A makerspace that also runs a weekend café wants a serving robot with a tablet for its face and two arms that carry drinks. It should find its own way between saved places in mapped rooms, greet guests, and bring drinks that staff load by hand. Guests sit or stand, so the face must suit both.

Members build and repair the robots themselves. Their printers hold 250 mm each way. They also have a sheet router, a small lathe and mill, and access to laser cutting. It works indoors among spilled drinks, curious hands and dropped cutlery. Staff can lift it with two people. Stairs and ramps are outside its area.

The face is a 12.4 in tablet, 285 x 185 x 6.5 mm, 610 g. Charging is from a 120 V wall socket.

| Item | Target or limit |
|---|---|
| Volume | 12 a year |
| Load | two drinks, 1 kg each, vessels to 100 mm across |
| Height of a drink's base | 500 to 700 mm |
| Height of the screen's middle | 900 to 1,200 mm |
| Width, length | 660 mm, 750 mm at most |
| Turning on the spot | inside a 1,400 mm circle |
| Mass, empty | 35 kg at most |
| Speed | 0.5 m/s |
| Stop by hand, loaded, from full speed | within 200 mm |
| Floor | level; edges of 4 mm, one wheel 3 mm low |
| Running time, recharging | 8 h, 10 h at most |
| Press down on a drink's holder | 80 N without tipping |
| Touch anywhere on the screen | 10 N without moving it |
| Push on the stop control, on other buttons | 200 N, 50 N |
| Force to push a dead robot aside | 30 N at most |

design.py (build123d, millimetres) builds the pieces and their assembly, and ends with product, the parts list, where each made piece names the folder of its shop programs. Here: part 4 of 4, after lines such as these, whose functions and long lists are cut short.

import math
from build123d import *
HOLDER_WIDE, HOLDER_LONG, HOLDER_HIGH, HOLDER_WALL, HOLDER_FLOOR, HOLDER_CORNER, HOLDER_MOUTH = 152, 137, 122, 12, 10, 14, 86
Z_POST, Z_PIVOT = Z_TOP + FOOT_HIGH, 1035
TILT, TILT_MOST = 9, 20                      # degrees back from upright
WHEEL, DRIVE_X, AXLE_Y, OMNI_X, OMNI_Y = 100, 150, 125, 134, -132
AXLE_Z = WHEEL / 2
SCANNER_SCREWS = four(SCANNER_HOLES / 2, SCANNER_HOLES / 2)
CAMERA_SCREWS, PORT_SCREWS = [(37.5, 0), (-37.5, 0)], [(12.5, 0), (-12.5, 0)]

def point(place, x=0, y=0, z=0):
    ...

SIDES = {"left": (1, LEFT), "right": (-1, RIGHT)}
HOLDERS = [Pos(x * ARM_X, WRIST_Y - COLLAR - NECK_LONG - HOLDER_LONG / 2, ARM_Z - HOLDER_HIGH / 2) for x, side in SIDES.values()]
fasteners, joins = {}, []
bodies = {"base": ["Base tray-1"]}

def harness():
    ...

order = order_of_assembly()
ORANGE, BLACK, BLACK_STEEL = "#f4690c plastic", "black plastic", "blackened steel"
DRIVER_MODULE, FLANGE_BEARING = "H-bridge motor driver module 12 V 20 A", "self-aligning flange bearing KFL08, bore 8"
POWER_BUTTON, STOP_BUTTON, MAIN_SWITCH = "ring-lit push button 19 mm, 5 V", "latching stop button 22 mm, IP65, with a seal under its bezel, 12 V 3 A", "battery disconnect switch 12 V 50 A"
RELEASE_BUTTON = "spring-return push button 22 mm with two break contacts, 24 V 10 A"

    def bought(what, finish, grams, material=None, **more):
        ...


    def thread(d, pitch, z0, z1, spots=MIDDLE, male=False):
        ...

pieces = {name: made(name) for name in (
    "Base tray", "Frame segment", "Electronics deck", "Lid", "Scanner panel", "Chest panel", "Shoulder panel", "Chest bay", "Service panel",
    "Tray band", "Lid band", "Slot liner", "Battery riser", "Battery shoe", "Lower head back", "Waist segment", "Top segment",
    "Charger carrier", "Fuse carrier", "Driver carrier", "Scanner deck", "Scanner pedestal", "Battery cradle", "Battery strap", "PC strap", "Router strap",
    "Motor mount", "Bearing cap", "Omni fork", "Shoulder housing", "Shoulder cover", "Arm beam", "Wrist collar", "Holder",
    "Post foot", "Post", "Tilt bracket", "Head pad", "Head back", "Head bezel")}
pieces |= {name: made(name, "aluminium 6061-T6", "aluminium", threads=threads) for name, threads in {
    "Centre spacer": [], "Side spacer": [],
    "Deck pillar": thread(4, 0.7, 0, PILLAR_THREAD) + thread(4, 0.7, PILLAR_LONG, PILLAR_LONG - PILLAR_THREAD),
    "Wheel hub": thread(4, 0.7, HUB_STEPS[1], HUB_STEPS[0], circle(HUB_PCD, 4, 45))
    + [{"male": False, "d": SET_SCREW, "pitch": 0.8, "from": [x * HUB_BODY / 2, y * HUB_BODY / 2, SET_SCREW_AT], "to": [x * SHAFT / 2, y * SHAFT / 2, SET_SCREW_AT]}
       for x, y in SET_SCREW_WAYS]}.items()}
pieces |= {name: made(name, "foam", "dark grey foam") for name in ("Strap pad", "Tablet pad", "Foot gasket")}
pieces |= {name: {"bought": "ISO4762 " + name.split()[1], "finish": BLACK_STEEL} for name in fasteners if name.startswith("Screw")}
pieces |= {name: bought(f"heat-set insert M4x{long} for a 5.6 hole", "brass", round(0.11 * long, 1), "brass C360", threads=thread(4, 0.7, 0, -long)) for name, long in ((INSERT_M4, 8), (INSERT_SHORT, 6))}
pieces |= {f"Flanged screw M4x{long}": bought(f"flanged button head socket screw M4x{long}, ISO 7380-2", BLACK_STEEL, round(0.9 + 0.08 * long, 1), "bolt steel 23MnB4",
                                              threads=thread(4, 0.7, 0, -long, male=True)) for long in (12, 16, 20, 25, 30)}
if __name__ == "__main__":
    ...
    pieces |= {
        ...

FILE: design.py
        "Driver board": bought(DRIVER_MODULE, "#1f4fa8 plastic", 30),
        "Driver heat sink": bought(DRIVER_MODULE, "aluminium", 42),
        "Laser scanner": bought("360 degree laser scanner, 12 m, 5 V 1.2 W by USB", BLACK, 110, threads=thread(2.5, 0.45, 0, 6, SCANNER_SCREWS)),
        "Depth camera": bought("depth camera 91 x 28, 5 V 4 W by USB, with angled plug", BLACK, 70, threads=thread(4, 0.7, 0, 6, CAMERA_SCREWS)),
        "Microcontroller": bought("Arduino Nano v3", "#17689a plastic", 7),
        "Mini PC": bought("mini PC 19 V 20 W", "#3a3d42 plastic", 520),
        "Router": bought("travel router 5 V 3 W", "light grey plastic", 110),
        "Step-up converter": bought("step-up converter 12 V to 19 V 5 A", "aluminium", 280),
        "Step-down converter": bought("step-down converter 12 V to 5 V 5 A", "aluminium", 45),
        "USB ports": bought("panel socket with USB-A and USB-C, 5 V 3 A", BLACK, 18),
        "Power button": bought(POWER_BUTTON, "#dfe8ff plastic", 16, threads=thread(19, 1, 0, -14, male=True)),
        "Power button cap": bought(POWER_BUTTON, "dark grey plastic", 1),
        "Button nut": bought("panel nut M19x1", "steel", 3, threads=thread(19, 1, 0, 3)),
        "Stop button": bought(STOP_BUTTON, "yellow plastic", 30, threads=thread(22, 1.5, 0, -14, male=True)),
        "Stop button mushroom": bought(STOP_BUTTON, "red plastic", 10),
        "Main switch": bought(MAIN_SWITCH, BLACK, 60, threads=thread(22, 1.5, 0, -14, male=True)),
        "Main switch knob": bought(MAIN_SWITCH, "red plastic", 7),
        "Release button": bought(RELEASE_BUTTON, BLACK, 35, threads=thread(22, 1.5, 0, -14, male=True)),
        "Release button cap": bought(RELEASE_BUTTON, "blue plastic", 2),
        "Switch nut": bought("panel nut M22x1.5", BLACK, 2, threads=thread(22, 1.5, 0, 5)),
    }
    cups = [list(point(holder, z=HOLDER_FLOOR)) for holder in HOLDERS]

    product = {
        "name": "Millie serving robot",
        "yearly": 12,
        "pieces": pieces,
        "bodies": bodies,
        "joins": joins,
        "joints": [
            *[{"name": f"{name} wheel", "type": "hinge", "on": "base", "moves": f"{name} wheel", "at": [x * DRIVE_X, AXLE_Y, AXLE_Z], "axis": [1, 0, 0]} for name, (x, side) in SIDES.items()],
            *[{"name": f"{name} omni", "type": "hinge", "on": "base", "moves": f"{name} omni", "at": [x * OMNI_X, OMNI_Y, AXLE_Z], "axis": [1, 0, 0]} for name, (x, side) in SIDES.items()],
            {"name": "head tilt", "type": "hinge", "on": "base", "moves": "head", "at": [0, 0, Z_PIVOT], "axis": [-1, 0, 0], "range": [-TILT, TILT_MOST - TILT],
             "holds_by": ["Friction washer-1", "Post-1"]},
        ],
        "stops": [{"joint": "head tilt", "at": at, "between": ["Tilt bracket-1", "Post-1"]} for at in (-TILT, TILT_MOST - TILT)],
        "drives": [{"joint": f"{name} wheel", "by": [f"Gear motor-{n}", f"Motor shaft-{n}"], "rated": 2, "peak": 6, "speed": 600} for n, name in enumerate(SIDES, 1)],
        # it also steers and turns on the spot, by the difference of the two wheels' speeds
        "rolls": {"along": [0, -1, 0], "wheels": [["left wheel", "Tyre-1"], ["right wheel", "Tyre-2"],
                                                  *[[f"{name} omni", *[c for c in bodies[f"{name} omni"] if "roller" in c]] for name in SIDES]]},
        "tools": [{"on": f"Holder-{n}", "at": at, "payload_kg": 1} for n, at in enumerate(cups, 1)],
        "carries": [{"on": [f"Holder-{n}"], "newtons": 10} for n in (1, 2)],
        # Rails: 12.8 V from the battery (20 A main fuse on the battery, main switch, power relay, fuse box); 19 V 5 A from the step-up converter;
        # two of 5 V 5 A from the step-down converters.
        # Fuse box: 15 A to the drive relay, 7.5 A to the step-up converter, 5 A to each step-down converter, 3 A to the controller board.
        # The charger feeds the battery's side of the main switch through the 7.5 A charge fuse: it fills the 36 Ah in a little over 7 hours with the robot off,
        # and nothing behind the open switch is live.
        # The power button pulls in the power relay, whose coil is fed from its own supply terminal; the controller board then holds it,
        # and after the next press lets it drop once the PC has halted.
        # Each motor (3 A rated, 9 A at its peak) hangs on its own 20 A H-bridge by two 14 AWG wires, the red one through the changeover contact of its brake relay.
        # Both bridges are fed through the drive relay. The current of its coil and both brake relays' passes the stop button, the charger's inhibit contact,
        # which is open while there is mains, and a transistor on the controller board.
        # When these relays drop, for any cause, the bridges are cut off and each motor is shorted through a break contact of the release button:
        # on a level floor the loaded robot stops from 0.5 m/s in 0.10 to 0.13 m. While that button is held the motors turn freely, and about 20 N wheels it.
        # There is no holding brake, so it is rated for level floors and edges of 4 mm: on a ramp of 1 in 12 the shorted motors would let it creep at 45 to 70 mm/s.
        # The controller board reads both encoders, the power button and the battery, sends PWM to the bridges and feeds both fans at 12 V.
        # The PC (19 V) has the microcontroller, scanner and camera on USB and the router on Ethernet; tablet, router and USB ports take 5 V.
        # The columns hide part of the scanner's circle and nothing looks at the floor close by: stairs and ramps are keep-out zones in the map,
        # and it turns and backs only within space that it has just scanned.
        # Both cores of a lead end at one point; plugs, lugs and ties are left out, and so is the 150 mm loop in each lead to a panel
        "cables": harness(),
        "order": order,
        "show": [
            {"move": {"roll": 400}, "seconds": 1.8},
            {"move": {"head tilt": TILT_MOST - TILT}, "seconds": 0.8},
            {"move": {"head tilt": -TILT}, "seconds": 1},
            {"move": {"head tilt": 0}, "seconds": 0.6},
            {"move": {"roll": 0}, "seconds": 1.8},
        ],
        "spec": {"grams": 29000, "size": [None, None, 1219], "volts": 12.8, "watts": 50, "run_hours": 8,
                 "loads": [{"on": "Stop button mushroom-1", "newtons": 200, "way": [0, 0, -1]}, {"on": "Power button cap-1", "newtons": 50, "way": [0, 1, 0]}]},
    }
